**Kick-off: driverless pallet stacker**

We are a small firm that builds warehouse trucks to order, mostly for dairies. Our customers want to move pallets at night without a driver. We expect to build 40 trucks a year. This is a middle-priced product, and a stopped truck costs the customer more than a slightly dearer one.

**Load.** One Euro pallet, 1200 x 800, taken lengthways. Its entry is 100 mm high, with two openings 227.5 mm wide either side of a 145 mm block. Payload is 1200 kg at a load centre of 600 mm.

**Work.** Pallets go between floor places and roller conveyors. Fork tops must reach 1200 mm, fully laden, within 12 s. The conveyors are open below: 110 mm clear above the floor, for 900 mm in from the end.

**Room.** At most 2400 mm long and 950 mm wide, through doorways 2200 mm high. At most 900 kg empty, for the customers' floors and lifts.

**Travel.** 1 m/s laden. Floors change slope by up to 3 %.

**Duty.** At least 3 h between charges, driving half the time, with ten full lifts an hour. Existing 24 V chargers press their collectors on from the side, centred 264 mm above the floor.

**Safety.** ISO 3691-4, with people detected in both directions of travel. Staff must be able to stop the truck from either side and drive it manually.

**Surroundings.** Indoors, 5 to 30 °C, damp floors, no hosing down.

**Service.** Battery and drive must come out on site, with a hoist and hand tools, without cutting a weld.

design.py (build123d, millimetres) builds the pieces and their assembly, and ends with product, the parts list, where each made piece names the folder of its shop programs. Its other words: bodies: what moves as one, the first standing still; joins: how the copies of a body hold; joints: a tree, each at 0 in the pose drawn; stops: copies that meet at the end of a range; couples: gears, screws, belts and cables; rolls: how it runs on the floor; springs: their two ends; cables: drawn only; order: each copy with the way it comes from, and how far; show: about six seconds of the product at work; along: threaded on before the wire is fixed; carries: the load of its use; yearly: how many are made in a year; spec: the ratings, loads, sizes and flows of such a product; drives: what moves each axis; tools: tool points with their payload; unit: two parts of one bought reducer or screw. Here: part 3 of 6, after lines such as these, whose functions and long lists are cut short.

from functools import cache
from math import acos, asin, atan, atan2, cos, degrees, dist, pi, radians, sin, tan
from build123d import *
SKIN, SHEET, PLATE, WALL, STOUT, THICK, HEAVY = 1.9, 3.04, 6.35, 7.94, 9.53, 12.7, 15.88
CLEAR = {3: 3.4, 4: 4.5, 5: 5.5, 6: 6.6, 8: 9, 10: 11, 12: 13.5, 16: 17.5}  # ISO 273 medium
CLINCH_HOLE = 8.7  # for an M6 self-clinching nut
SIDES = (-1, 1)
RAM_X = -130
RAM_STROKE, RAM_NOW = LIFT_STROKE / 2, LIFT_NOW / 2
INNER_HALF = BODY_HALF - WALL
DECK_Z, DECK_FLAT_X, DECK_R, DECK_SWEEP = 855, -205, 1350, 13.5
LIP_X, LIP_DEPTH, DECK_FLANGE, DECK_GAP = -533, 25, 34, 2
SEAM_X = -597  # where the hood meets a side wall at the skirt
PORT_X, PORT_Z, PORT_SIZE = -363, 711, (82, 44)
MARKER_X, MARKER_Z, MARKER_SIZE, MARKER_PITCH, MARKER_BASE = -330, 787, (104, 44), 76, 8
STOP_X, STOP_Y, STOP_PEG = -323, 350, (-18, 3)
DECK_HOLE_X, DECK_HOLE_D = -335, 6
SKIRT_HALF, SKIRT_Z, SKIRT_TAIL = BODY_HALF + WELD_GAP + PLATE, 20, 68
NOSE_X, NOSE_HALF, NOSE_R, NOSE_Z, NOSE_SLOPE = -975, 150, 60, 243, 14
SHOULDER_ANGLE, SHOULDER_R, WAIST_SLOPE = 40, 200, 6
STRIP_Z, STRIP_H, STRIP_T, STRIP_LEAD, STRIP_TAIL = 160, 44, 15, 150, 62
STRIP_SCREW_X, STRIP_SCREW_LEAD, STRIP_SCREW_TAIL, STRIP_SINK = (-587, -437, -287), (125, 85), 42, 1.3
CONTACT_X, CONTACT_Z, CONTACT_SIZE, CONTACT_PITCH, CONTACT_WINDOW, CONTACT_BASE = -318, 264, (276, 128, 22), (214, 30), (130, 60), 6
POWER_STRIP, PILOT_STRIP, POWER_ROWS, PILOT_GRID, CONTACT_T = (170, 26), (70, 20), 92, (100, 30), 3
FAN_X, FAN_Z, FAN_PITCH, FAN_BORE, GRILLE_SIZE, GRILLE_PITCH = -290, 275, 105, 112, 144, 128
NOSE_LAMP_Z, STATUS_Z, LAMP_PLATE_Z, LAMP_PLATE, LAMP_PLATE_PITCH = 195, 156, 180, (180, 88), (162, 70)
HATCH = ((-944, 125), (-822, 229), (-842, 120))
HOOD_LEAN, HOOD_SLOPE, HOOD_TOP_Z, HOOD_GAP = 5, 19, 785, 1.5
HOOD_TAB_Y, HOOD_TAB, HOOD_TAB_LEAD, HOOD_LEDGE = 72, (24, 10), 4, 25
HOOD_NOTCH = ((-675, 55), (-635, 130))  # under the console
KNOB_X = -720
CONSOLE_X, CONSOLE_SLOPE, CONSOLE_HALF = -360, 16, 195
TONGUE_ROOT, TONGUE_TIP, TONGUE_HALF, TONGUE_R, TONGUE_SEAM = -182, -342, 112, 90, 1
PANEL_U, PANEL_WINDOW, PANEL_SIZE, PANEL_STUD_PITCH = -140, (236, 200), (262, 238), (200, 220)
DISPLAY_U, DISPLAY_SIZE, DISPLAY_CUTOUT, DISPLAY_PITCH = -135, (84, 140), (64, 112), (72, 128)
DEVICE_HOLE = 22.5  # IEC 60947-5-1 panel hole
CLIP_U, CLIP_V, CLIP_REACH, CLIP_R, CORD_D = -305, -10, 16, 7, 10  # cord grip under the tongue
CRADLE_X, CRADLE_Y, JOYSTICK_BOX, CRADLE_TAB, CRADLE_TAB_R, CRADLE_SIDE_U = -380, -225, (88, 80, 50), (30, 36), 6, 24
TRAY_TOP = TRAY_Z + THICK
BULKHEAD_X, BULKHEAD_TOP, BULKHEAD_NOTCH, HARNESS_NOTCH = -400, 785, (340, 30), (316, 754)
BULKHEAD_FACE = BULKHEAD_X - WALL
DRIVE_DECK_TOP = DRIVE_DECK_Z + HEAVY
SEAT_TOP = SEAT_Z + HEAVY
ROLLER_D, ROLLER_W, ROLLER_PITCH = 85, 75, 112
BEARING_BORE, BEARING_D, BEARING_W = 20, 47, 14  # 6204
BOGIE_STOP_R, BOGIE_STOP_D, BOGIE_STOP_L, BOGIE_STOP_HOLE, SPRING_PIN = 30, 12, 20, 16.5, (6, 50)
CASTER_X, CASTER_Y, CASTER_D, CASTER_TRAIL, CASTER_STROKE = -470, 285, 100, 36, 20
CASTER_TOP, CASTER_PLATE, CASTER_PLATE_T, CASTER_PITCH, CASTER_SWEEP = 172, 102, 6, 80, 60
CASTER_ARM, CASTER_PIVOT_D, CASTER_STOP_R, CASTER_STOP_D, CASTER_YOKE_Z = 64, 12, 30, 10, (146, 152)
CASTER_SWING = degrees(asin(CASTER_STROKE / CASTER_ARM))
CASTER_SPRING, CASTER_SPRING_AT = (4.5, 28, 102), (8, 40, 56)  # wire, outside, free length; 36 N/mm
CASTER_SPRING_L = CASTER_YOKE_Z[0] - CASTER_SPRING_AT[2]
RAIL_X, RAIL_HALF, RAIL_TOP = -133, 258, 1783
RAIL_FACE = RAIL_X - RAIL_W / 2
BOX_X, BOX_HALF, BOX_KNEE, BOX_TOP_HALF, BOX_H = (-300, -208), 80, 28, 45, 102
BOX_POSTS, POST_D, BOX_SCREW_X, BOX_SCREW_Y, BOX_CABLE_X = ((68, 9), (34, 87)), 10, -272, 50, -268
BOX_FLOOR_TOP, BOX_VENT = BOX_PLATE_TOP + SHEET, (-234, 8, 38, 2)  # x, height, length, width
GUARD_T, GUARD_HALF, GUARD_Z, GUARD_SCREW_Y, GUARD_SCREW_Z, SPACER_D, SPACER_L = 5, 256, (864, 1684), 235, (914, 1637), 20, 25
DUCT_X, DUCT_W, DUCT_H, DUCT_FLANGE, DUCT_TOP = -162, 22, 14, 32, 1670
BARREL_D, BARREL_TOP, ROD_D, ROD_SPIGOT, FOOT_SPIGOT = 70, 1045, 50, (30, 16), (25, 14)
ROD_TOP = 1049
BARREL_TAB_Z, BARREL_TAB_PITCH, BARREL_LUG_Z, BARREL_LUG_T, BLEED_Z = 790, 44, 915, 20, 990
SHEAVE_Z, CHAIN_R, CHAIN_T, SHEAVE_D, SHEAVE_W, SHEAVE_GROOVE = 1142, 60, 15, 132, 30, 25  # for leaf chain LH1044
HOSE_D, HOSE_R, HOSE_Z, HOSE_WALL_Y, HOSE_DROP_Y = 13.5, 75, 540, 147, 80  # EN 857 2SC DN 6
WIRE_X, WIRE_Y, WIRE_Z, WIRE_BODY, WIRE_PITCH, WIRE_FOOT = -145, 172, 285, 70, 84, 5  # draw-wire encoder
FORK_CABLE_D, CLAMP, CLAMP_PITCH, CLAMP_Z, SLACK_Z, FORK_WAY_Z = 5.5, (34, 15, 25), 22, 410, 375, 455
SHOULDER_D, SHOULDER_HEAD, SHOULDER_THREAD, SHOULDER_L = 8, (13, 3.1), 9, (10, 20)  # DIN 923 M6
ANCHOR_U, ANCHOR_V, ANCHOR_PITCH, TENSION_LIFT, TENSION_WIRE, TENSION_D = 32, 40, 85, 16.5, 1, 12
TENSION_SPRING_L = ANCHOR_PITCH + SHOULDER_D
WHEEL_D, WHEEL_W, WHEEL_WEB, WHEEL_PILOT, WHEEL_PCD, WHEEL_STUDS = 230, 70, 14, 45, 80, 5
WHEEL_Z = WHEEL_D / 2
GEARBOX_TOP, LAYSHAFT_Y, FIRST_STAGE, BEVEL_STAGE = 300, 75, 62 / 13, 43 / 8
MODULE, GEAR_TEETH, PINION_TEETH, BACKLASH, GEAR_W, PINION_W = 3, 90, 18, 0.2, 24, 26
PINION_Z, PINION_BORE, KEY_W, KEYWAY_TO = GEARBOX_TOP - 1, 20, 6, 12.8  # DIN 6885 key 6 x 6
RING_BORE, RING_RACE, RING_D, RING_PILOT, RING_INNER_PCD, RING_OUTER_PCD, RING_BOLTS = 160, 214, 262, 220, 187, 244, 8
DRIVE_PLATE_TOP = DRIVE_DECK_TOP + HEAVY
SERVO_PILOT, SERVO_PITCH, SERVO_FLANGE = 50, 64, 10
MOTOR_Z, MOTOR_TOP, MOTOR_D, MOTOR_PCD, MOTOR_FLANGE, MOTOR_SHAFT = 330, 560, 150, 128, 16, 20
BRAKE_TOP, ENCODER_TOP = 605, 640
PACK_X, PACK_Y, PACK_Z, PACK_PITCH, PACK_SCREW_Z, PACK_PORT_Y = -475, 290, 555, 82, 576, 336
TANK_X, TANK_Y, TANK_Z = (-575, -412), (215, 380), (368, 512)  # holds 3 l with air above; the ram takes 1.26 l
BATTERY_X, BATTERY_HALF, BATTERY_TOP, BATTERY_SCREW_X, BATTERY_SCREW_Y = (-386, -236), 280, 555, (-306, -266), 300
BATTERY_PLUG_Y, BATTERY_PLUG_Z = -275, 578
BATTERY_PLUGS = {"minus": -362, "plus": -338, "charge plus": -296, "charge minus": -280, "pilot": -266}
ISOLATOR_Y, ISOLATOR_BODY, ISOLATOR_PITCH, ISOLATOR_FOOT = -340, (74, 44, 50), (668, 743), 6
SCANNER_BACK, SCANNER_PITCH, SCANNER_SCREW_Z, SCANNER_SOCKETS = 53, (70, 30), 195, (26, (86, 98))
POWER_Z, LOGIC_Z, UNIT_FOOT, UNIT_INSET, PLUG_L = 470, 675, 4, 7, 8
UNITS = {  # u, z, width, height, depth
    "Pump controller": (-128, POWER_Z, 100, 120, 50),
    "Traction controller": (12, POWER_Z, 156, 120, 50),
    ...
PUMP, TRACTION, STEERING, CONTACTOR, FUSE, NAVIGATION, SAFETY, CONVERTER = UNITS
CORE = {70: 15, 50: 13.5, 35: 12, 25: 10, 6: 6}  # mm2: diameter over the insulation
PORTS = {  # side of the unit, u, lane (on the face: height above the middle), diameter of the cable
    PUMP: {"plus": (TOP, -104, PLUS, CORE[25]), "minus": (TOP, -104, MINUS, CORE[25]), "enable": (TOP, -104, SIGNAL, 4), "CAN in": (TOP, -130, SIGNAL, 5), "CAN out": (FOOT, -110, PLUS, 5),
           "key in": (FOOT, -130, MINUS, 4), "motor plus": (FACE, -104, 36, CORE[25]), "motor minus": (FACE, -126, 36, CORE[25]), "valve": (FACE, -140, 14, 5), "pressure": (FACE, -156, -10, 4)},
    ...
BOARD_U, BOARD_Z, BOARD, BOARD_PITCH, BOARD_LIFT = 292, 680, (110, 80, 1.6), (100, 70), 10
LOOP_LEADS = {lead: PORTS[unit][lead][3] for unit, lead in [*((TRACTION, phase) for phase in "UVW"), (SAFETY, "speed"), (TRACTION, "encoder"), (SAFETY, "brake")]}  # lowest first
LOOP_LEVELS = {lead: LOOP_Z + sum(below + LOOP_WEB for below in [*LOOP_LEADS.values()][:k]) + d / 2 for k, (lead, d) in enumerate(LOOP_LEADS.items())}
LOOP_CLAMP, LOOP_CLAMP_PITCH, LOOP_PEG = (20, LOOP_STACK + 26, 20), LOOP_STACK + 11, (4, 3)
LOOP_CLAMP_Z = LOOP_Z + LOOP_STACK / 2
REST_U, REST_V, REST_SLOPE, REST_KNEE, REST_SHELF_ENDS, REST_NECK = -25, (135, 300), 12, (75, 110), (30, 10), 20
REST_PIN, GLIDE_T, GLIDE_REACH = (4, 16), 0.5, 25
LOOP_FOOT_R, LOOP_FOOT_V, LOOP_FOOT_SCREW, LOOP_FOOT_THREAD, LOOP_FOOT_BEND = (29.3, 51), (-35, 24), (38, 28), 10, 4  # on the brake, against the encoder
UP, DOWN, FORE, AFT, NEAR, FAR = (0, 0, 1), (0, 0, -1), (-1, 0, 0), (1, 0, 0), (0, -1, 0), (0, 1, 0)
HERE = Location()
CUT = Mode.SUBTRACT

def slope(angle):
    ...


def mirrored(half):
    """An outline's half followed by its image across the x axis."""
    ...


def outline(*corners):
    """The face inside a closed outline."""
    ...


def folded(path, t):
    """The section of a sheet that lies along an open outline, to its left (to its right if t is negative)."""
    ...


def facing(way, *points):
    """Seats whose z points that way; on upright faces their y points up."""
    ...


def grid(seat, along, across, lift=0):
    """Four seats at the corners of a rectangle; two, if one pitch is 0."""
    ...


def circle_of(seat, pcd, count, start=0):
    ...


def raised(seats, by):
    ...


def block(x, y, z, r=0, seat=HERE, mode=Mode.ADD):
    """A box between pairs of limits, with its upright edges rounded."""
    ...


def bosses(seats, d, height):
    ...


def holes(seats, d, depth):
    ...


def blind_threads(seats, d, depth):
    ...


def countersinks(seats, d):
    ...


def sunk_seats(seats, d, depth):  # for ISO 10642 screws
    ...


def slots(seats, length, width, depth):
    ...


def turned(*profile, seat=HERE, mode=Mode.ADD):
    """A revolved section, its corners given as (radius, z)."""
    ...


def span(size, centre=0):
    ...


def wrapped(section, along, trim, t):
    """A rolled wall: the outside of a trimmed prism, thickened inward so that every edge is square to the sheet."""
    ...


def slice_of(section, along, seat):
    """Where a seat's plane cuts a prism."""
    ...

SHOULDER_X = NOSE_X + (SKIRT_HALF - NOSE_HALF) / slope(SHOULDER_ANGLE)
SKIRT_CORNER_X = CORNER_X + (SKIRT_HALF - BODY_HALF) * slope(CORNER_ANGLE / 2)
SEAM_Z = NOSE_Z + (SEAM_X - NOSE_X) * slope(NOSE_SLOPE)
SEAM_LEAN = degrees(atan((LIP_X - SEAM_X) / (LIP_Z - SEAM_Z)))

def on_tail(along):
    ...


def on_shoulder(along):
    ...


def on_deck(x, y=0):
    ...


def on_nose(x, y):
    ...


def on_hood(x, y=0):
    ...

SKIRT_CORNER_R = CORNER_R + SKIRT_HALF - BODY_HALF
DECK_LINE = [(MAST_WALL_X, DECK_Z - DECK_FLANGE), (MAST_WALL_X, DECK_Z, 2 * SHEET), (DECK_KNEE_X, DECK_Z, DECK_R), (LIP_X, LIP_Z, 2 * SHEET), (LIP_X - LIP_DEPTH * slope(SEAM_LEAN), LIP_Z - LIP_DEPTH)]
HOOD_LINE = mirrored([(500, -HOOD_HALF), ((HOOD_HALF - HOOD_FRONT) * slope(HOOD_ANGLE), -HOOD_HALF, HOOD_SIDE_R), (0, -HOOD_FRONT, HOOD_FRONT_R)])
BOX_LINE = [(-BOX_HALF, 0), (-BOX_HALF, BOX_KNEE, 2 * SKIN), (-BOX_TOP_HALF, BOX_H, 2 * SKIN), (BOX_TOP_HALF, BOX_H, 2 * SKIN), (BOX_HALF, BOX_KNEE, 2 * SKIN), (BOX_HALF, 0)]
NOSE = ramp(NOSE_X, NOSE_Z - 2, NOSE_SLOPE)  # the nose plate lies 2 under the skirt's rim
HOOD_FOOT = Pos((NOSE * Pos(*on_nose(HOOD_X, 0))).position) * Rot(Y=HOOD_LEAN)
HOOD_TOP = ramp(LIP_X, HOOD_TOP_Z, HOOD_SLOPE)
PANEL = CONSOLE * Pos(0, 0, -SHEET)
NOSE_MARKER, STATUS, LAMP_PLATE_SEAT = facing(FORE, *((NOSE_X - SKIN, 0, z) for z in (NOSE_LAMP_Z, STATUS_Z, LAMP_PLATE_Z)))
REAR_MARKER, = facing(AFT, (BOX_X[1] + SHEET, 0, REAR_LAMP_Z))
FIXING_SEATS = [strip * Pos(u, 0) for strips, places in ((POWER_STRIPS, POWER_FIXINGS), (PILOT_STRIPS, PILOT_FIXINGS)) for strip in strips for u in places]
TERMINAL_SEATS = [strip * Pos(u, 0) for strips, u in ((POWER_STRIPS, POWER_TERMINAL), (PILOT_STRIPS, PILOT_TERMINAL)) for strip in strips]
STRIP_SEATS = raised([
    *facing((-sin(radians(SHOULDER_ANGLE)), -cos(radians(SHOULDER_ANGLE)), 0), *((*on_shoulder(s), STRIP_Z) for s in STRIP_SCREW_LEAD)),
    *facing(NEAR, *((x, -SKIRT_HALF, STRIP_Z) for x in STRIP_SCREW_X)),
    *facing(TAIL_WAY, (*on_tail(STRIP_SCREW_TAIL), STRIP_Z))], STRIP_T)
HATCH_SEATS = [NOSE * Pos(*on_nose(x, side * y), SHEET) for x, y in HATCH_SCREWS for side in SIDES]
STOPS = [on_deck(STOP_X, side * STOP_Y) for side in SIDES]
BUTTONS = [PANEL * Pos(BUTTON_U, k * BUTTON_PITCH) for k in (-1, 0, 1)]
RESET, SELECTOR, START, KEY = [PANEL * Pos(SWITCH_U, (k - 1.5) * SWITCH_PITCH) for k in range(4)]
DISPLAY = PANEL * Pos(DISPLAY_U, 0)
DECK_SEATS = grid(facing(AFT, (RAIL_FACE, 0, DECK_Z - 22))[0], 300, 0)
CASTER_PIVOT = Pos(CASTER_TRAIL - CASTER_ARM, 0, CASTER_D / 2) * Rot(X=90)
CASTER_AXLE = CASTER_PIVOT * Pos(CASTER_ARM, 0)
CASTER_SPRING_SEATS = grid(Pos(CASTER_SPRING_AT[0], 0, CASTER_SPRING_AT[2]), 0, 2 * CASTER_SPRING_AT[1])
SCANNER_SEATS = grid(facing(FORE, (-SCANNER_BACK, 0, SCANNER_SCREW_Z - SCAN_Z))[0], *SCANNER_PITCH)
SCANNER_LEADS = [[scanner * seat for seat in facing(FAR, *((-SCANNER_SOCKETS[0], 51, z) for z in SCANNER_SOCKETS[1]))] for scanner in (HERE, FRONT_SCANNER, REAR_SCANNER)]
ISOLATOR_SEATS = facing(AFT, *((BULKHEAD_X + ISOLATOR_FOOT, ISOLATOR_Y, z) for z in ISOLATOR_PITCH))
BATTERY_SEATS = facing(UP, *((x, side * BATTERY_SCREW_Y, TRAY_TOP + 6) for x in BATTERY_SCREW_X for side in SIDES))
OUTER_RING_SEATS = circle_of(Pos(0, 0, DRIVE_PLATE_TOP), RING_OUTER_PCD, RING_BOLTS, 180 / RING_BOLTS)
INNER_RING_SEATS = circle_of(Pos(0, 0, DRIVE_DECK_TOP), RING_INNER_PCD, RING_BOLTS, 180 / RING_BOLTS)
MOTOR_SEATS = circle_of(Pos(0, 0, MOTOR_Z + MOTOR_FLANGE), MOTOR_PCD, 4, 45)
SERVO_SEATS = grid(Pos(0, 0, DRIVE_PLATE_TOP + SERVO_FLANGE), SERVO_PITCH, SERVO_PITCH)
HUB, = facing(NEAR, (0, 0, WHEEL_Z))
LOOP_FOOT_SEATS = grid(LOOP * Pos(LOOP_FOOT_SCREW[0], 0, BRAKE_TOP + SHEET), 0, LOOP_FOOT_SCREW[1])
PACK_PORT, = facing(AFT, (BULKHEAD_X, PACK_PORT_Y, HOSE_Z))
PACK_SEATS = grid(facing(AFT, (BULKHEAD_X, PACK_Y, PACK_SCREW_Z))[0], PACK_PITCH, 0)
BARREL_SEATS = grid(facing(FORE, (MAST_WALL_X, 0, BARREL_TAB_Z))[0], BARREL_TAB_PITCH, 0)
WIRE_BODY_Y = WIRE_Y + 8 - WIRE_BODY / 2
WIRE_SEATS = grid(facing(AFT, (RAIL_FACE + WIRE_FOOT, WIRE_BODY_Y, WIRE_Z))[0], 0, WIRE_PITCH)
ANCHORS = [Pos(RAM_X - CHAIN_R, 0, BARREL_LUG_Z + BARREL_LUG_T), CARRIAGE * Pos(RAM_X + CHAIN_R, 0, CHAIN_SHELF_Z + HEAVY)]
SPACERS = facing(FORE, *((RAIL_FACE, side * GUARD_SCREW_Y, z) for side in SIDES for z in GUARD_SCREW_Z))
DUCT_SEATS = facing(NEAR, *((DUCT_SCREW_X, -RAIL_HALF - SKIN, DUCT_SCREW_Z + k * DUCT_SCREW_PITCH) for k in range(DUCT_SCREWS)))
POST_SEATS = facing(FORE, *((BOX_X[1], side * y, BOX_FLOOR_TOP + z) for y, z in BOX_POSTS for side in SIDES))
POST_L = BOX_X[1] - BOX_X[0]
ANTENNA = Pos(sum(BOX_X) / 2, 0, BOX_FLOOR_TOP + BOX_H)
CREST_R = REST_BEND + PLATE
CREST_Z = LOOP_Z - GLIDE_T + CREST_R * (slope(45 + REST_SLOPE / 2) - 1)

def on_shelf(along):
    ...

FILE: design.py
def make_box_hood():
    with BuildPart() as hood:
        extrude(Pos(BOX_X[0], 0, BOX_FLOOR_TOP) * (Plane.YZ * folded(BOX_LINE, -SKIN)), POST_L)
        holes([ANTENNA], 16.5, SKIN)
        slots([facing((0, side, 0), (BOX_VENT[0], side * BOX_HALF, BOX_FLOOR_TOP + BOX_VENT[1]))[0] for side in SIDES], *BOX_VENT[2:], SKIN)
    return hood.part


def box_end(x, t):
    """An end of the top box, from x toward the forks."""
    face = outline((-BOX_HALF, -SHEET), *BOX_LINE[1:-1], (BOX_HALF, -SHEET))
    extrude(Pos(x, 0, BOX_FLOOR_TOP) * (Plane.YZ * face), t)


def make_box_back():
    with BuildPart() as back:
        box_end(BOX_X[1], SHEET)
        holes([REAR_MARKER], 14, SHEET)
        holes(grid(REAR_MARKER, MARKER_PITCH, 0), CLEAR[4], SHEET)
    return back.part


def make_box_front():
    with BuildPart() as front:
        box_end(BOX_X[0] - SKIN, SKIN)
        holes(raised(POST_SEATS, POST_L + SKIN), CLEAR[5], SKIN)
    return front.part


def make_box_post():
    with BuildPart() as post:
        bosses([HERE], POST_D, POST_L)
        blind_threads([Pos(0, 0, POST_L)], 5, 10)
    return post.part


def make_guard():
    with BuildPart() as guard:
        block(span(2 * GUARD_HALF), GUARD_Z, (0, GUARD_T), 10, facing(FORE, (RAIL_FACE - SPACER_L, 0, 0))[0])
        holes(raised(SPACERS, SPACER_L + GUARD_T), CLEAR[8], GUARD_T)
    return guard.part


def make_cable_duct():
    out, back = -RAIL_HALF - DUCT_H, DUCT_X + DUCT_W
    with BuildPart() as duct:
        line = [(DUCT_X, -RAIL_HALF), (DUCT_X, out, 2 * SKIN), (back, out, 2 * SKIN), (back, -RAIL_HALF - SKIN, SKIN), (back + DUCT_FLANGE, -RAIL_HALF - SKIN)]
        extrude(Pos(0, 0, DECK_Z + 1) * folded(line, SKIN), DUCT_TOP - DECK_Z - 1)
        holes(DUCT_SEATS, CLEAR[5], SKIN)
    return duct.part


# Covers

HOOD_SECTION = HOOD_FOOT * Pos(0, 0, -100) * outline(*HOOD_LINE)
HOOD_AXIS = Vector(sin(radians(HOOD_LEAN)), 0, cos(radians(HOOD_LEAN))) * 900
SEAM = Pos(SEAM_X - HOOD_GAP, 0, SEAM_Z) * Rot(Y=SEAM_LEAN)


def make_hood_wall():
    seat = SKIN * slope(NOSE_SLOPE + HOOD_LEAN)  # the wall's inner edge stands on the nose plate
    with BuildPart() as trim:
        block((-600, 0), span(1000), span(1400), seat=SEAM)
        block(span(2000), span(1200), (-800, seat), seat=NOSE, mode=CUT)
        block(span(2000), span(1200), (-SKIN, 800), seat=HOOD_TOP, mode=CUT)
    with BuildPart() as wall:
        add(wrapped(HOOD_SECTION, HOOD_AXIS, trim.part, SKIN))
        half, tip = HOOD_TAB[0] / 2, -HOOD_TAB[1]
        edge = [(half, 5), (half, tip + 1.5 * HOOD_TAB_LEAD), (half - HOOD_TAB_LEAD, tip)]
        for side in SIDES:
            extrude(HOOD_FOOT * Pos(0, side * HOOD_TAB_Y) * (Plane.YZ * outline(*edge, *((-y, z) for y, z in reversed(edge)))), SKIN)
    return wall.part


def make_hood_top():  # its corner weld is dressed round, which the cut blank leaves square
    under = HOOD_TOP * Pos(0, 0, -SKIN)
    with BuildPart() as top:
        extrude(HOOD_TOP.inverse() * slice_of(HOOD_SECTION, HOOD_AXIS, under), SKIN)
        block((on_hood(LIP_X - 6)[0], 600), span(1000), (-SKIN, 0), mode=CUT)
        extrude(outline(*mirrored([(100, -HOOD_NOTCH[1][1]), *((*on_hood(x, -y), 15) for x, y in reversed(HOOD_NOTCH))])), -SKIN, mode=CUT)
        holes([Pos(*on_hood(KNOB_X))], CLEAR[6], SKIN)
    return top.part

def make_deck():
    with BuildPart() as deck:
        extrude(Plane.XZ * folded(DECK_LINE, SHEET), INNER_HALF - DECK_GAP, both=True)
        block((-300, 0), span(2 * CONSOLE_HALF), (-100, 10), seat=on_deck(CONSOLE_X), mode=CUT)
        holes(raised(STOPS, 1), DEVICE_HOLE, SHEET + 2)
        holes([stop * Pos(STOP_PEG[0], 0, 1) for stop in STOPS], STOP_PEG[1], SHEET + 2)
        holes(raised([on_deck(DECK_HOLE_X)], 1), DECK_HOLE_D, SHEET + 2)
        holes(DECK_SEATS, CLINCH_HOLE, WALL + SHEET)
    return deck.part


def make_console_rib():
    arc = [(on_deck(x) * Pos(0, 0, -SHEET - 0.2)).position for x in (CONSOLE_X + 20, (CONSOLE_X + LIP_X) / 2, LIP_X + 8)]
    back, mid, front = ((p.X, p.Z) for p in arc)
    with BuildPart() as rib:
        with BuildSketch(Plane.XZ):
            with BuildLine():
                ThreePointArc(back, mid, front)
                Polyline(front, (front[0], BULKHEAD_TOP), (BULKHEAD_X + 15, BULKHEAD_TOP), (back[0], back[1] - 15), back)
            make_face()
        extrude(amount=SHEET / 2, both=True)
    return rib.part


def make_console():
    half = CONSOLE_HALF - 0.2
    with BuildPart() as console:
        extrude(outline(*mirrored([(0, -half), (TONGUE_ROOT, -half), (TONGUE_TIP, -TONGUE_HALF, TONGUE_R)])), -SHEET)
        block(span(PANEL_WINDOW[0], PANEL_U), span(PANEL_WINDOW[1]), (-SHEET, 0), 12, mode=CUT)
        block((TONGUE_TIP, PANEL_U), span(TONGUE_SEAM), (-SHEET, 0), mode=CUT)
        holes([*grid(Pos(PANEL_U, 0), *PANEL_STUD_PITCH), Pos(CLIP_U, CLIP_V)], 4, SHEET)
    return console.part


def make_control_panel():
    own = PANEL.inverse()
    with BuildPart() as panel:
        block(span(PANEL_SIZE[0], PANEL_U), span(PANEL_SIZE[1]), (-SHEET, 0), 8)
        block(span(DISPLAY_CUTOUT[0], DISPLAY_U), span(DISPLAY_CUTOUT[1]), (-SHEET, 0), 3, mode=CUT)
        holes([own * seat for seat in (*BUTTONS, RESET, SELECTOR, START, KEY)], DEVICE_HOLE, SHEET)
        holes(grid(Pos(PANEL_U, 0), *PANEL_STUD_PITCH), CLEAR[4], SHEET)
        holes(grid(own * DISPLAY, *DISPLAY_PITCH), 3, SHEET)
    return panel.part


def make_cradle():
    length, width = JOYSTICK_BOX[0] + 1, JOYSTICK_BOX[1] + 1
    tab, height = CRADLE_TAB
    with BuildPart() as cradle:
        for size, plane, shift in ((length, Plane.XZ, Pos(0, tab / 2)), (width, Plane.YZ, Pos(CRADLE_SIDE_U, 0))):
            half = size / 2 + SHEET
            line = [(-half, height), (-half, 0, 2 * SHEET), (half, 0, 2 * SHEET), (half, height)]
            extrude(shift * (plane * folded(line, SHEET)), tab / 2, both=True)
        fillet([edge for edge in cradle.edges().group_by(Axis.Z)[-1] if edge.length < tab / 2], CRADLE_TAB_R)
    return cradle.part


def make_hatch():
    with BuildPart() as hatch:
        extrude(outline(*mirrored([(*on_nose(x, -y), 3) for x, y in HATCH])), SHEET)
        holes([NOSE.inverse() * seat for seat in HATCH_SEATS], CLEAR[6], SHEET)
    return hatch.part


def make_lamp_plate():
    own = LAMP_PLATE_SEAT.inverse()
    with BuildPart() as plate:
        block(span(LAMP_PLATE[0]), span(LAMP_PLATE[1]), (-SKIN, 0), 3)
        holes(grid(HERE, *LAMP_PLATE_PITCH), CLEAR[5], SKIN)
        holes([own * NOSE_MARKER], 14, SKIN)
        holes(grid(own * NOSE_MARKER, MARKER_PITCH, 0), CLEAR[4], SKIN)
        slots([own * STATUS], 30, 10, SKIN)
    return plate.part


def make_grille():
    with BuildPart() as grille:
        with BuildSketch():
            RectangleRounded(GRILLE_SIZE, GRILLE_SIZE, 5)
            with GridLocations(58, 9, 2, 12):
                SlotOverall(52, 5, mode=CUT)
        extrude(amount=SKIN)
        holes(grid(HERE, GRILLE_PITCH, GRILLE_PITCH, SKIN), CLEAR[5], SKIN)
    return grille.part


STRIP_SINK_D = 2.24 * 8 + 2 * STRIP_SINK  # ISO 10642 M8, sunk below the rubbing face


def make_rub_strip():
    line = [on_tail(STRIP_TAIL), (SKIRT_CORNER_X, -SKIRT_HALF, SKIRT_CORNER_R - 4), (SHOULDER_X, -SKIRT_HALF, SHOULDER_R - 4), on_shoulder(STRIP_LEAD)]
    with BuildPart() as strip:
        extrude(Pos(0, 0, STRIP_Z) * folded(line, STRIP_T), STRIP_H / 2, both=True)
        holes(STRIP_SEATS, CLEAR[8], STRIP_T)
        countersinks(STRIP_SEATS, STRIP_SINK_D)
    return strip.part


# Standard parts. A screw's origin is the middle of the face that bears on the work, or of the top of a sunk or set screw.

CAP_HEAD = {3: 5.5, 4: 7, 5: 8.5, 6: 10, 8: 13, 10: 16, 12: 18}
BUTTON_HEAD = {4: 7.6, 5: 9.5, 6: 10.5, 8: 14}
KEY_SIZE = {3: 2.5, 4: 3, 5: 4, 6: 5, 8: 6, 10: 8, 12: 10}
NUT_SIZE = {4: (7, 3.2), 8: (13, 6.8), 10: (16, 8.4), 16: (24, 14.8)}
LOCK_COLLAR = {4: (6.6, 5), 8: (12.2, 9.2), 10: (15, 11.4)}
CLIP_T = 1.5


def hexagon(across, z0, z1, mode=Mode.ADD):
    with BuildSketch() as sketch:
        RegularPolygon(across / 2, 6, major_radius=False)
    extrude(Pos(0, 0, z0) * sketch.sketch, z1 - z0, mode=mode)


def shank(d, length):
    return [(0, -length), (d / 2 - 0.4, -length), (d / 2, 0.4 - length)]


@cache
def cap_screw(d, length):
    r = CAP_HEAD[d] / 2
    with BuildPart() as screw:
        turned(*shank(d, length), (d / 2, 0), (r, 0), (r, 0.9 * d), (0.9 * r, d), (0, d))
        hexagon(KEY_SIZE[d], 0.45 * d, d, CUT)
    return screw.part


@cache
def button_screw(d, length):
    r, height = BUTTON_HEAD[d] / 2, 0.55 * d
    with BuildPart() as screw:
        turned(*shank(d, length), (d / 2, 0), (r, 0), (r, 0.15 * height), (0.9 * r, 0.4 * height), (0.45 * r, height), (0, height))
        hexagon(0.62 * d, 0.35 * height, height, CUT)
    return screw.part


@cache
def sunk_screw(d, length):
    with BuildPart() as screw:
        turned(*shank(d, length), (d / 2, -0.62 * d), (1.12 * d, 0), (0, 0))
        hexagon(0.62 * d, -0.4 * d, 0, CUT)
    return screw.part


@cache
def set_screw(d, length):
    with BuildPart() as screw:
        turned(*shank(d, length), (d / 2, 0), (0, 0))
        hexagon(d / 2, -0.5 * d, 0, CUT)
    return screw.part


@cache
def nut(d, height=None):
    across, height = NUT_SIZE[d][0], height or NUT_SIZE[d][1]
    with BuildPart() as part:
        hexagon(across, 0, height)
        holes([Pos(0, 0, height)], d, height)
    return part.part


@cache
def lock_nut(d):
    (across, height), (collar, top) = NUT_SIZE[d], LOCK_COLLAR[d]
    with BuildPart() as part:
        hexagon(across, 0, height)
        bosses([HERE], collar, top)
        holes([Pos(0, 0, top)], d, top)
    return part.part


def make_clinch_nut():  # M6
    with BuildPart() as part:
        turned((3, -0.9), (CLINCH_HOLE / 2, -0.9), (CLINCH_HOLE / 2, 0), (5.5, 0), (5.5, 4), (3, 4))
    return part.part


def make_cord_clip():
    eye = facing(AFT, (-6, CLIP_REACH, CLIP_R))
    with BuildPart() as clip:
        block(span(12), (-6, CLIP_REACH), (0, CLIP_T))
        bosses(eye, 2 * CLIP_R, 12)
        holes(raised(eye, 12), CORD_D, 12)
        holes([Pos(0, 0, CLIP_T)], CLEAR[4], CLIP_T)
    return clip.part


@cache
def ring(bore, d, width):
    with BuildPart() as part:
        turned((bore / 2, 0), (d / 2, 0), (d / 2, width), (bore / 2, width))
    return part.part


@cache
def pin(d, length):
    with BuildPart() as part:
        turned((0, 0), (d / 2, 0), (d / 2, length - 0.4), (d / 2 - 0.4, length), (0, length))
    return part.part


def make_bogie_stop():  # DIN 7979; its thread faces outward, for a puller
    with BuildPart() as dowel:
        add(pin(BOGIE_STOP_D, BOGIE_STOP_L))
        holes([Rot(X=180)], 6, 10)
    return dowel.part


def make_spring_pin():  # ISO 8752
    d, length = SPRING_PIN
    with BuildPart() as sleeve:
        turned((0.3 * d, 0), (d / 2, 0), (d / 2, 1 - length), (d / 2 - 0.4, -length), (0.3 * d, -length))
    return sleeve.part


def make_cable_clamp():
    width, height, depth = CLAMP
    with BuildPart() as clamp:
        block(span(width), span(height), (0, depth), 3)
        holes(facing(FAR, (0, height / 2, depth / 2)), FORK_CABLE_D, height)
        holes(grid(HERE, CLAMP_PITCH, 0, depth), CLEAR[5], depth)
    return clamp.part


def make_loop_clamp():  # both halves in one, shut on the leads
    (width, height, depth), (peg, peg_l) = LOOP_CLAMP, LOOP_PEG
    with BuildPart() as clamp:
        block(span(width), span(height), (0, depth), 3)
        turned((0, 0), (peg / 2, 0), (peg / 2, 0.5 - peg_l), (peg / 2 - 0.5, -peg_l), (0, -peg_l))
        for lead, d in LOOP_LEADS.items():
            holes(facing(AFT, (width / 2, LOOP_LEVELS[lead] - LOOP_CLAMP_Z, depth / 2)), d, width)
        holes(grid(HERE, 0, LOOP_CLAMP_PITCH, depth), CLEAR[4], depth)
    return clamp.part


def make_glide_tape():
    line = [(REST_U, CREST_Z - GLIDE_REACH), (REST_U, CREST_Z, CREST_R), on_shelf(GLIDE_REACH)]
    with BuildPart() as tape:
        extrude(Pos(0, REST_V[0]) * (Plane.XZ * folded(line, GLIDE_T)), REST_V[1] - REST_V[0], dir=FAR)
    return tape.part


def make_rest_pin():  # ISO 8752
    d, length = REST_PIN
    with BuildPart() as sleeve:
        turned((0.3 * d, 0), (d / 2 - 0.4, 0), (d / 2, -1), (d / 2, 1 - length), (d / 2 - 0.4, -length), (0.3 * d, -length))
    return sleeve.part


@cache
def shoulder_screw(length):  # DIN 923 M6
    r, (head, height) = SHOULDER_D / 2, SHOULDER_HEAD
    with BuildPart() as screw:
        turned(*shank(6, SHOULDER_THREAD), (3, 0), (r, 0), (r, length), (head / 2, length), (head / 2, length + height, 0.6), (0, length + height))
        block(span(head), span(1.6), (length + height / 2, length + height), mode=CUT)
    return screw.part


def make_tension_spring():
    """Stretched as fitted, along z from the inside of one eye to the inside of the other."""
    bore = TENSION_D - 2 * TENSION_WIRE
    low, high = bore + TENSION_WIRE, TENSION_SPRING_L - bore - TENSION_WIRE
    eyes = facing(FAR, *((0, -TENSION_WIRE / 2, z) for z in (bore / 2, TENSION_SPRING_L - bore / 2)))
    with BuildPart() as spring:
        turned((bore / 2, low), (TENSION_D / 2, low), (TENSION_D / 2, high), (bore / 2, high))
        for z in (low, high):
            block(span(bore + TENSION_WIRE), span(TENSION_WIRE), span(TENSION_WIRE, z))
        bosses(eyes, TENSION_D, TENSION_WIRE)
        holes(raised(eyes, TENSION_WIRE), bore, TENSION_WIRE)
    return spring.part


WIRE_EYE_L = 16


def make_wire_eye():
    with BuildPart() as eye:
        turned(*shank(6, 7), (3, 0), (3, 10), (1.5, WIRE_EYE_L), (0, WIRE_EYE_L))
        hexagon(10, 0, 6)
    return eye.part


def grommet(hole, panel):
    r = hole / 2
    with BuildPart() as bush:
        turned((r - 2.5, 2, 1), (r + 3, 2, 1), (r + 3, 0), (r - 0.1, 0), (r - 0.1, -panel), (r + 0.7, -panel), (r - 1, -panel - 3), (r - 2.5, -panel - 3))
    return bush.part


def make_board_spacer():
    with BuildPart() as spacer:
        hexagon(5.5, 0, BOARD_LIFT)
        bosses([Rot(X=180)], 3, 6)
        holes([Pos(0, 0, BOARD_LIFT)], 3, 7)
    return spacer.part


def make_eye_bolt():  # DIN 580 M16
    with BuildPart() as eye:
        turned(*shank(16, 27), (8, 0), (17.5, 0), (17.5, 6), (11, 15), (0, 15))
        with Locations(Pos(0, 0, 35) * Rot(X=90)):
            Torus(24.5, 7)
    return eye.part


def make_hood_knob():
    with BuildPart() as knob:
        turned(*shank(6, 10), (3, 0), (13, 0), (15, 4), (15, 24, 3), (0, 24))
        holes(circle_of(Pos(0, 0, 24), 34, 8), 7, 19)
    return knob.part


# Bought wheels

def make_load_roller():
    bore, face, seat = (BEARING_D - 0.02) / 2, ROLLER_W / 2, ROLLER_W / 2 - BEARING_W
    with BuildPart() as roller:
        turned(*mirrored([(bore - 3, seat), (bore, seat), (bore, face), (ROLLER_D / 2, face, 4)]))
    return roller.part


def make_caster_plate():
    """The mounting plate with the swivel race and the king pin."""
    race, (low, high) = CASTER_TOP - CASTER_PLATE_T, CASTER_YOKE_Z
    with BuildPart() as plate:
        block(span(CASTER_PLATE), span(CASTER_PLATE), (race, CASTER_TOP), 10)
        turned((0, race), (36, race), (36, high + 0.1), (10, high + 0.1), (10, low - 0.1), (15, low - 0.1), (15, low - 4), (0, low - 4))
        holes(grid(Pos(0, 0, CASTER_TOP), CASTER_PITCH, CASTER_PITCH), CLEAR[8], CASTER_PLATE_T)
    return plate.part


CASTER_CHEEKS, CASTER_ARMS = (26, 31), (21.5, 25.5)
CASTER_SPIGOT = (CASTER_SPRING[1] - 2 * CASTER_SPRING[0] - 2, 5)


def make_caster_fork():
    """The swivelling yoke: it seats both springs and carries the arm's pivot between two cheeks, whose holes limit the stroke."""
    (inner, outer), half_swing = CASTER_CHEEKS, radians(CASTER_SWING / 2)
    rise = CASTER_YOKE_Z[0] - CASTER_D / 2
    with BuildPart() as fork:
        bosses([Pos(0, 0, CASTER_YOKE_Z[0])], 80, CASTER_YOKE_Z[1] - CASTER_YOKE_Z[0])
        block((CASTER_TRAIL - CASTER_ARM - 16, 0), span(2 * outer), CASTER_YOKE_Z)
        block(span(CASTER_SPRING[1] + 2, CASTER_SPRING_AT[0]), span(2 * CASTER_SPRING_AT[1] + CASTER_SPRING[1] + 2), CASTER_YOKE_Z, CASTER_SPRING[1] / 2)
        holes([Pos(0, 0, CASTER_YOKE_Z[1])], 20.1, CASTER_YOKE_Z[1] - CASTER_YOKE_Z[0])
        bosses(raised(CASTER_SPRING_SEATS, CASTER_SPRING_L - CASTER_SPIGOT[1]), *CASTER_SPIGOT)
        cheek = outline((-16, rise), (-23, CASTER_STOP_R, 30), (-14, -14, 12), (14, -14, 12), (14, rise))
        for z in (-outer, inner):
            extrude(CASTER_PIVOT * Pos(0, 0, z) * cheek, outer - inner)
        holes([CASTER_PIVOT * Rot(Z=CASTER_SWING / 2) * Pos(0, CASTER_STOP_R * cos(half_swing), outer)], CASTER_STOP_D + 2 * CASTER_STOP_R * sin(half_swing), 2 * outer)
        bosses([CASTER_PIVOT * Pos(0, 0, -outer - 2)], CASTER_PIVOT_D, 2 * outer + 4)
    return fork.part


def make_caster_arm():
    """Trails from the pivot, with the wheel's axle, a seat for each spring and two stop pins."""
    (inner, outer), (x, y, z), reach = CASTER_ARMS, CASTER_SPRING_AT, CASTER_CHEEKS[1]
    side_plate = outline((-12, -12, 10), (CASTER_ARM + 14, -12, 10), (CASTER_ARM + 14, 12, 10), (20, 12, 10), (10, CASTER_STOP_R + 10, 8), (-12, CASTER_STOP_R + 10, 8))
    with BuildPart() as arm:
        for start in (-outer, inner):
            extrude(CASTER_PIVOT * Pos(0, 0, start) * side_plate, outer - inner)
        bosses([CASTER_PIVOT * Pos(0, 0, -inner)], 22, 2 * inner)
        bosses([CASTER_AXLE * Pos(0, 0, -outer - 4)], 15, 2 * outer + 8)
        bosses([CASTER_PIVOT * Pos(0, CASTER_STOP_R, start) for start in (-reach, outer)], CASTER_STOP_D, reach - outer)
        for side in SIDES:
            block(span(CASTER_SPRING[1] + 2, x), span(2 * (y - inner), side * y), (z - 8, z), 4)
        bosses(CASTER_SPRING_SEATS, *CASTER_SPIGOT)
        holes([CASTER_PIVOT * Pos(0, 0, outer)], CASTER_PIVOT_D + 0.1, 2 * outer)
    return arm.part


def make_caster_wheel():
    with BuildPart() as wheel:
        turned(*mirrored([(7.55, 21.3), (16, 21.3), (18, 14), (36, 14), (38, 20), (CASTER_D / 2, 20, 5)]))
    return wheel.part


def make_drive_wheel():
    web, face = WHEEL_WEB / 2, WHEEL_W / 2
    with BuildPart() as wheel:
        turned(*mirrored([(WHEEL_PILOT / 2, web), (80, web, 6), (86, face), (WHEEL_D / 2, face, 8)]))
        holes(circle_of(Pos(0, 0, web), WHEEL_PCD, WHEEL_STUDS, 90), CLEAR[10], WHEEL_WEB)
    return wheel.part



SPUR_Z = (246, 270)
INPUT_R = LAYSHAFT_Y / (1 + FIRST_STAGE)
CROWN_R, CROWN_Y = 70, LAYSHAFT_Y + 13.2
LAYSHAFT = Pos(0, LAYSHAFT_Y, 0)


def make_gearbox():
    with BuildPart() as case:
        turned((0, GEARBOX_TOP - 22), (RING_RACE / 2, GEARBOX_TOP - 22), (RING_RACE / 2, GEARBOX_TOP), (RING_BORE / 2 - 0.02, GEARBOX_TOP),
               (RING_BORE / 2 - 0.02, MOTOR_Z - 1), (RING_BORE / 2 - 1, MOTOR_Z), (0, MOTOR_Z))
        bosses([Pos(0, 0, WHEEL_D + 6), LAYSHAFT * Pos(0, 0, WHEEL_D + 6)], 140, GEARBOX_TOP - WHEEL_D - 20)
        extrude(Plane.XZ.offset(-44) * outline((-66, WHEEL_Z), (66, WHEEL_Z), (44, WHEEL_D + 8), (-44, WHEEL_D + 8)), -68)
        turned((0, -22), (34, -22), (40, -42), (81, -42, 8), (81, -114, 8), (40, -114), (36, -128), (0, -128), seat=HUB)
        turned((0, -21), (17.55, -21), (17.55, -CROWN_Y + 1), (CROWN_R + 2, -CROWN_Y + 1), (CROWN_R + 2, -CROWN_Y - 17), (17.55, -CROWN_Y - 17), (17.55, -121), (0, -121), seat=HUB, mode=CUT)
        holes([Pos(0, 0, MOTOR_Z)], 32.1, MOTOR_Z - SPUR_Z[0] + 0.2)
        turned((0, WHEEL_Z + 49), (15, WHEEL_Z + 49), (15, WHEEL_Z + 75), (12.05, WHEEL_Z + 75), (12.05, SPUR_Z[0] - 0.2), (LAYSHAFT_Y - INPUT_R + 2, SPUR_Z[0] - 0.2),
               (LAYSHAFT_Y - INPUT_R + 2, SPUR_Z[1] + 1), (12.05, SPUR_Z[1] + 1), (12.05, SPUR_Z[1] + 11), (0, SPUR_Z[1] + 11), seat=LAYSHAFT, mode=CUT)
        holes(INNER_RING_SEATS, 8, DRIVE_DECK_TOP - GEARBOX_TOP + 21)
        holes(MOTOR_SEATS, 8, MOTOR_FLANGE + 18)
    return case.part


def make_input_pinion():
    with BuildPart() as shaft:
        turned((0, SPUR_Z[0]), (INPUT_R - 0.1, SPUR_Z[0]), (INPUT_R - 0.1, SPUR_Z[1] + 4), (16, SPUR_Z[1] + 4), (16, MOTOR_Z - 0.2), (0, MOTOR_Z - 0.2))
        holes([Pos(0, 0, MOTOR_Z)], MOTOR_SHAFT + 0.02, 30)
        block((0, KEYWAY_TO), span(KEY_W), (MOTOR_Z - 30, MOTOR_Z), mode=CUT)
    return shaft.part


def make_layshaft():
    wheel = LAYSHAFT_Y - INPUT_R - 0.1
    with BuildPart() as shaft:
        turned((0, WHEEL_Z + 50), (9.5, WHEEL_Z + 50), (13, WHEEL_Z + CROWN_R), (12, WHEEL_Z + CROWN_R + 2), (12, SPUR_Z[0]), (wheel, SPUR_Z[0]),
               (wheel, SPUR_Z[1]), (12, SPUR_Z[1]), (12, SPUR_Z[1] + 10), (0, SPUR_Z[1] + 10))
    return shaft.part


def make_wheel_shaft():
    web = WHEEL_WEB / 2
    with BuildPart() as shaft:
        turned((0, web), (WHEEL_PILOT / 2 - 1, web), (WHEEL_PILOT / 2 - 0.02, web - 1), (WHEEL_PILOT / 2 - 0.02, -web), (54, -web), (54, -21.5), (17.5, -21.5), (17.5, -CROWN_Y),
               (CROWN_R, -CROWN_Y), (CROWN_R, -CROWN_Y - 16), (17.5, -CROWN_Y - 16), (17.5, -120), (0, -120))
        bosses(circle_of(Pos(0, 0, -web), WHEEL_PCD, WHEEL_STUDS, 90), 10, WHEEL_WEB + 13)
    return shaft.part


TERMINAL_BOX = (-112, (480, 545))


def make_traction_stator():
    with BuildPart() as stator:
        bosses([Pos(0, 0, MOTOR_Z)], MOTOR_D, MOTOR_TOP - MOTOR_Z)
        block((TERMINAL_BOX[0], -60), span(64), TERMINAL_BOX[1], 6)
        holes(raised(MOTOR_SEATS, MOTOR_TOP), 26, MOTOR_TOP)
        holes(MOTOR_SEATS, CLEAR[8], MOTOR_FLANGE)
        holes([Pos(0, 0, MOTOR_TOP)], MOTOR_SHAFT + 0.1, MOTOR_TOP - MOTOR_Z)
        holes([Pos(0, 0, MOTOR_TOP - 34.8)], 81, MOTOR_TOP - MOTOR_Z - 69.6)
    return stator.part


def make_traction_rotor():
    r = MOTOR_SHAFT / 2
    with BuildPart() as rotor:
        turned((0, MOTOR_Z - 29), (r, MOTOR_Z - 29), (r, MOTOR_Z + 35), (40, MOTOR_Z + 35), (40, MOTOR_TOP - 35), (r, MOTOR_TOP - 35),
               (r, BRAKE_TOP - 5), (6, BRAKE_TOP - 5), (6, ENCODER_TOP - 8), (0, ENCODER_TOP - 8))
        block((8, KEYWAY_TO - 0.3), span(KEY_W - 0.03), (MOTOR_Z - 27, MOTOR_Z - 4))
    return rotor.part


def make_traction_brake():
    with BuildPart() as brake:
        turned((42, MOTOR_TOP), (52, MOTOR_TOP), (52, BRAKE_TOP, 3), (11, BRAKE_TOP), (11, MOTOR_TOP + 9), (42, MOTOR_TOP + 9))
        blind_threads(raised(LOOP_FOOT_SEATS, -SHEET), 5, LOOP_FOOT_THREAD)
    return brake.part


def make_traction_encoder():
    with BuildPart() as encoder:
        turned((6.2, BRAKE_TOP), (29, BRAKE_TOP), (29, ENCODER_TOP, 4), (0, ENCODER_TOP), (0, ENCODER_TOP - 6), (6.2, ENCODER_TOP - 6))
    return encoder.part


RACE_Z = GEARBOX_TOP + GEAR_W


def make_outer_ring():
    bore, mid = RING_RACE / 2 + 0.05, (RACE_Z + DRIVE_DECK_TOP) / 2
    with BuildPart() as outer:
        turned((bore, RACE_Z + 2), (RING_D / 2, RACE_Z + 2), (RING_D / 2, DRIVE_DECK_TOP), (RING_PILOT / 2 - 0.03, DRIVE_DECK_TOP), (RING_PILOT / 2 - 0.03, DRIVE_DECK_TOP + 3),
               (bore, DRIVE_DECK_TOP + 3), (bore, mid + 6), (bore + 6, mid), (bore, mid - 6))
        holes(OUTER_RING_SEATS, 8, HEAVY + 24)
    return outer.part


def make_inner_ring():
    race, mid = RING_RACE / 2, (RACE_Z + DRIVE_DECK_TOP) / 2
    with BuildPart() as inner:
        turned((RING_BORE / 2, RACE_Z), (race, RACE_Z), (race, mid - 6), (race + 6, mid), (race, mid + 6), (race, DRIVE_DECK_TOP), (RING_BORE / 2, DRIVE_DECK_TOP))
        holes(INNER_RING_SEATS, CLEAR[8], DRIVE_DECK_TOP - RACE_Z)
    return inner.part


SERVO_NOSE_Z, STEERING_TOP, ANGLE_TOP = 335, 610, 450


def servo_flange():
    """The nose and flange that the steering gearmotor and the angle encoder share."""
    block(span(SERVO_PITCH + 16), span(SERVO_PITCH + 16), (DRIVE_PLATE_TOP, DRIVE_PLATE_TOP + SERVO_FLANGE), 8)
    bosses([Pos(0, 0, SERVO_NOSE_Z)], SERVO_PILOT - 0.04, DRIVE_PLATE_TOP - SERVO_NOSE_Z)
    holes(SERVO_SEATS, CLEAR[6], SERVO_FLANGE)
    turned((0, SERVO_NOSE_Z), (12.55, SERVO_NOSE_Z), (12.55, SERVO_NOSE_Z + 19.9), (17, SERVO_NOSE_Z + 19.9), (17, SERVO_NOSE_Z + 30.1), (0, SERVO_NOSE_Z + 30.1), mode=CUT)


def make_steering_motor():
    base = DRIVE_PLATE_TOP + SERVO_FLANGE
    with BuildPart() as motor:
        turned((0, base), (35, base), (35, 470), (37, 470), (37, STEERING_TOP - 32), (32, STEERING_TOP - 30), (32, STEERING_TOP, 5), (0, STEERING_TOP))
        servo_flange()
    return motor.part


def make_angle_encoder():
    base = DRIVE_PLATE_TOP + SERVO_FLANGE
    with BuildPart() as encoder:
        turned((0, base), (24, base), (24, base + 12), (29, base + 12), (29, ANGLE_TOP, 3), (0, ANGLE_TOP))
        servo_flange()
    return encoder.part


@cache
def servo_shaft():
    r, end, shoulder = PINION_BORE / 2 - 0.01, PINION_Z + 0.5, PINION_Z + PINION_W
    with BuildPart() as shaft:
        turned((0, end), (r - 0.5, end), (r, end + 0.5), (r, shoulder), (12.5, shoulder), (12.5, SERVO_NOSE_Z + 20), (16, SERVO_NOSE_Z + 20), (16, SERVO_NOSE_Z + 30), (0, SERVO_NOSE_Z + 30))
        block((8, KEYWAY_TO - 0.3), span(KEY_W - 0.03), (end + 2, shoulder - 2))
        holes(facing(DOWN, (0, 0, end)), 8, 19)
    return shaft.part


# Bought hydraulics and lift parts

PACK_BLOCK_Z, PACK_TOP, PACK_HALF = span(70, PACK_Z), 765, 62
PACK_STUDS = [(PACK_X - 38, PACK_Y - 68, z) for z in (715, 675)]
VALVE_PLUG, PRESSURE_PLUG = (PACK_X - 90, PACK_Y - 54, PACK_Z), (PACK_X - 15, PACK_Y - PACK_HALF - 14, PACK_Z)


def make_power_pack():
    own = Pos(-PACK_X, -PACK_Y, 0)
    with BuildPart() as pack:
        block((-60, BULKHEAD_FACE - PACK_X), span(2 * PACK_HALF), PACK_BLOCK_Z, 4)
        block(TANK_X, TANK_Y, TANK_Z, 12, own)
        bosses([Pos(0, 0, TANK_Z[1])], 104, PACK_BLOCK_Z[0] - TANK_Z[1])
        bosses([own * Pos(TANK_X[0] + 20, TANK_Y[1] - 30, TANK_Z[1])], 30, 26)  # filler and breather
        turned((0, PACK_BLOCK_Z[1]), (57, PACK_BLOCK_Z[1]), (57, PACK_TOP - 22), (50, PACK_TOP - 20), (50, PACK_TOP, 6), (0, PACK_TOP))
        bosses(facing(FORE, (-60, -28, PACK_Z)), 36, 52)  # lowering valve
        bosses([own * seat for seat in facing(FAR, VALVE_PLUG, PRESSURE_PLUG)], 20, 24)
        bosses(facing(NEAR, *((x - PACK_X, y - PACK_Y + 30, z) for x, y, z in PACK_STUDS)), 14, 30)
        bosses([own * PACK_PORT * Pos(0, 0, -WALL)], 24, 26)  # G3/8 pressure port
        holes([own * seat for seat in PACK_SEATS], 10, WALL + 22)
    return pack.part


ROD_FOOT = SEAT_TOP + 40
GLAND_Z = ROD_FOOT + 30 + RAM_STROKE
HOSE_PORT_Z, HOSE_ELBOW = SEAT_TOP + 22, 26


def make_cylinder_barrel():
    spigot, length = FOOT_SPIGOT[0] / 2, FOOT_SPIGOT[1]
    own = Pos(-RAM_X, 0, 0)
    with BuildPart() as barrel:
        turned((0, SEAT_TOP - length), (spigot - 1, SEAT_TOP - length), (spigot, SEAT_TOP - length + 1), (spigot, SEAT_TOP), (BARREL_D / 2, SEAT_TOP),
               (BARREL_D / 2, BARREL_TOP - 3), (BARREL_D / 2 - 3, BARREL_TOP), (0, BARREL_TOP))
        block((RAIL_FACE - RAM_X, -20), span(BARREL_TAB_PITCH + 22), span(30, BARREL_TAB_Z))
        block((-CHAIN_R - 16, -20), span(44), (BARREL_LUG_Z, BARREL_LUG_Z + BARREL_LUG_T), 8)
        bosses(facing(FAR, (0, 25, HOSE_PORT_Z)), 24, HOSE_DROP_Y - 13)  # G3/8, with the hose-burst valve and an elbow
        bosses([Pos(0, HOSE_DROP_Y, HOSE_PORT_Z)], 20, HOSE_ELBOW)
        bosses(facing(NEAR, (0, -30, BLEED_Z)), 6, 15)  # bleed screw
        bosses(facing(NEAR, (0, -45, BLEED_Z)), 12, 7)
        turned((0, ROD_FOOT), (29, ROD_FOOT), (29, GLAND_Z), (ROD_D / 2 + 0.04, GLAND_Z), (ROD_D / 2 + 0.04, BARREL_TOP), (0, BARREL_TOP), mode=CUT)
        holes([own * seat for seat in BARREL_SEATS], 8, WALL + 16)
        holes([own * ANCHORS[0]], 16.5, BARREL_LUG_T)
    return barrel.part


def make_cylinder_rod():
    r, spigot, top = ROD_D / 2, ROD_SPIGOT[0] / 2 - 0.02, ROD_TOP + ROD_SPIGOT[1]
    with BuildPart() as rod:
        turned((0, ROD_FOOT), (28.95, ROD_FOOT), (28.95, ROD_FOOT + 30), (r, ROD_FOOT + 30), (r, ROD_TOP), (spigot, ROD_TOP), (spigot, top - 1), (spigot - 1, top), (0, top))
    return rod.part


ANCHOR_HEAD = (26, 60)


def make_chain_anchor():
    with BuildPart() as anchor:
        turned(*shank(16, 42), (8, ANCHOR_HEAD[0]), (0, ANCHOR_HEAD[0]))
        block(span(18), span(28), ANCHOR_HEAD, 3)
        bosses(facing(NEAR, (0, 17, ANCHOR_HEAD[1] - 9)), 6, 34)
    return anchor.part


WIRE_OUTLET, WIRE_PLUG = (WIRE_X, WIRE_Y, WIRE_Z + WIRE_BODY / 2 + 14), (RAIL_FACE + 26, WIRE_BODY_Y - 26, WIRE_Z - WIRE_BODY / 2 - PLUG_L)

def make_height_encoder():
    with BuildPart() as encoder:
        block((RAIL_FACE, RAIL_FACE + 60), span(WIRE_BODY, WIRE_BODY_Y), span(WIRE_BODY, WIRE_Z), 5)
        block((RAIL_FACE, RAIL_FACE + WIRE_FOOT), span(30, WIRE_BODY_Y), span(WIRE_PITCH + 14, WIRE_Z))
        bosses([*facing(DOWN, WIRE_OUTLET), *facing(UP, WIRE_PLUG)], 12, 14)
        holes(WIRE_SEATS, CLEAR[5], WIRE_FOOT)
    return encoder.part


# Bought electrics

BATTERY_CAN = (BATTERY_X[0] + 8, -PORTS[NAVIGATION]["battery"][1], BATTERY_PLUG_Z)


def make_battery():
    """Its leads end in plugs; once they are pulled, nothing crosses the well above it."""
    middle = sum(BATTERY_X) / 2
    with BuildPart() as battery:
        block(BATTERY_X, span(2 * BATTERY_HALF), (TRAY_TOP, BATTERY_TOP), 6)
        block((BATTERY_SCREW_X[0] - 16, BATTERY_SCREW_X[1] + 16), span(2 * BATTERY_SCREW_Y + 26), (TRAY_TOP, TRAY_TOP + 6), 6)
        for first, last in (("minus", "plus"), ("charge plus", "pilot")):
            block((BATTERY_PLUGS[first] - 14, BATTERY_PLUGS[last] + 12), (BATTERY_PLUG_Y, BATTERY_PLUG_Y + 110), (BATTERY_TOP, BATTERY_PLUG_Z + 16), 5)
        block((BATTERY_CAN[0], BATTERY_CAN[0] + 30), span(20, BATTERY_CAN[1]), (BATTERY_TOP, BATTERY_PLUG_Z + 8), 3)
        extrude(Plane.YZ.offset(middle) * outline((-50, BATTERY_TOP), (50, BATTERY_TOP), (30, BATTERY_TOP + 64, 20), (-30, BATTERY_TOP + 64, 20)), 5, both=True)
        holes(facing(AFT, (middle + 5, 0, BATTERY_TOP + 32)), 36, 10)  # for a hoist's hook
        holes(BATTERY_SEATS, CLEAR[8], 6)
    return battery.part


ISOLATOR_STUDS = {name: (x, y, PORT_Z - ISOLATOR_BODY[2] / 2 - PLUG_L) for name, x, y in [
    ("in", BATTERY_PLUGS["plus"], -PORTS[CONTACTOR]["in"][1]), ("out", PORT_X - 1, -PORTS[CONTACTOR]["in"][1]), ("control", PORT_X - 14, ISOLATOR_Y + 15)]}


def make_isolator():
    """Its lever is reached through the port in the near wall."""
    length, width, height = ISOLATOR_BODY
    front = ISOLATOR_Y - width / 2
    with BuildPart() as switch:
        block((BULKHEAD_X, BULKHEAD_X + length), span(width, ISOLATOR_Y), span(height, PORT_Z), 4)
        block((BULKHEAD_X, BULKHEAD_X + ISOLATOR_FOOT), span(30, ISOLATOR_Y), (ISOLATOR_PITCH[0] - 8, ISOLATOR_PITCH[1] + 8))
        lever, = facing(NEAR, (PORT_X, front, PORT_Z))
        bosses([lever], 38, 10)
        block(span(12), span(38), (10, 24), 4, lever)
        for name, stud in ISOLATOR_STUDS.items():
            bosses(facing(UP, stud), 10 if name == "control" else 20, PLUG_L)
        holes(ISOLATOR_SEATS, CLEAR[6], ISOLATOR_FOOT)
    return switch.part


def port_seat(name, port):
    """Where a plug or a capped stud stands on its unit."""
    (centre, _, _, height, depth), (side, u, place, _) = UNITS[name], PORTS[name][port]
    return Pos(u - centre, side * height / 2, place) * Rot(X=-90 * side) if side else Pos(u - centre, place, depth)


def control_unit(name):
    """A unit on its base plate, with cooling ribs, capped studs for its power cores and a keyed plug for every other lead."""
    width, height, depth = UNITS[name][2:]
    body = width - 4 * UNIT_INSET
    with BuildPart() as unit:
        block(span(width), span(height), (0, UNIT_FOOT), 4)
        block(span(body), span(height), (UNIT_FOOT, depth), 2)
        for k in range(int(height // 16) - 1):
            block(span(body - 12), span(4, -height / 2 + 16 * (k + 1)), (depth - 3, depth), mode=CUT)
        for port, (*_, d) in PORTS[name].items():
            seat = port_seat(name, port) * Pos(0, 0, -3)
            bosses([seat], d + 4, PLUG_L + 3)
            if d < CORE[25]:
                block((0, d / 2 + 3), span(2), (0, PLUG_L), seat=seat)
        holes([Pos(side * (width / 2 - UNIT_INSET), side * (height / 2 - UNIT_INSET), UNIT_FOOT) for side in SIDES], CLEAR[5], UNIT_FOOT)
    return unit.part


SCANNER_TOP = 116  # the scan plane lies 116 from the base of a 102 x 106 x 152 scanner


def make_scanner():
    """Upside down, looking along +x, with its origin in the scan plane."""
    with BuildPart() as scanner:
        plan = outline(*mirrored([(-SCANNER_BACK, -51, 4), (SCANNER_BACK, -51, 48)]))
        extrude(Pos(0, 0, 24) * plan, SCANNER_TOP - 24)
        turned((0, -36), (47, -36, 3), (47, -28), (45, -28), (36, 24), (0, 24))
        holes(SCANNER_SEATS, 5, 9)
        holes(SCANNER_LEADS[0], 10, 6)  # sockets for the safety outputs and for Ethernet
    return scanner.part


def make_contact_block():
    length, height, depth = CONTACT_SIZE
    with BuildPart() as body:
        side = outline((-length / 2, 0), (length / 2, 0), (length / 2, 8), (length / 2 - 48, depth - CONTACT_T), (48 - length / 2, depth - CONTACT_T), (-length / 2, 8))
        extrude(Plane.XZ * side, height / 2, both=True)
        for v in (-30, 0, 30):
            block(span(length), span(3, v), (7, depth), mode=CUT)
        holes(grid(HERE, *CONTACT_PITCH, depth), 18, depth - CONTACT_BASE)
        holes(grid(HERE, *CONTACT_PITCH, CONTACT_BASE), CLEAR[6], CONTACT_BASE)
        sunk_seats(FIXING_SEATS, 3, 12)
        sunk_seats(TERMINAL_SEATS, 5, 18)
    return body.part


def contact_strip(size, fixings, terminal):
    with BuildPart() as strip:
        block(span(size[0]), span(size[1]), (-CONTACT_T, 0), 3)
        sunk_seats([Pos(u, 0) for u in fixings], 3, CONTACT_T)
        sunk_seats([Pos(terminal, 0)], 5, CONTACT_T)
    return strip.part


def make_marker_lamp():
    with BuildPart() as lamp:
        with BuildSketch():
            Ellipse(MARKER_SIZE[0] / 2, MARKER_SIZE[1] / 2)
        extrude(amount=MARKER_BASE)
        with BuildSketch(Plane.XY.offset(MARKER_BASE)):
            Ellipse(31, 17)
        with BuildSketch(Plane.XY.offset(MARKER_BASE + 6)):
            Ellipse(20, 9)
        loft()
        holes(grid(HERE, MARKER_PITCH, 0, MARKER_BASE), CLEAR[4], MARKER_BASE)
    return lamp.part


def make_status_lamp():
    with BuildPart() as lamp:
        block(span(34), span(14), (0, 2), 6.5)
        block(span(29.6), span(9.6), (-SKIN - 0.1, 0), 4.7)
        block(span(30.8), span(9.6), (-14, -SKIN - 0.1), 4.7)
    return lamp.part


SPOT_FACE, SPOT_BACK, SPOT_LENS = 42, -44, (35, 62)
SPOT_HUB, SPOT_FLUTES = 24, [angle for angle in range(0, 360, 20) if not 60 < angle < 130]  # cooling flutes round the back
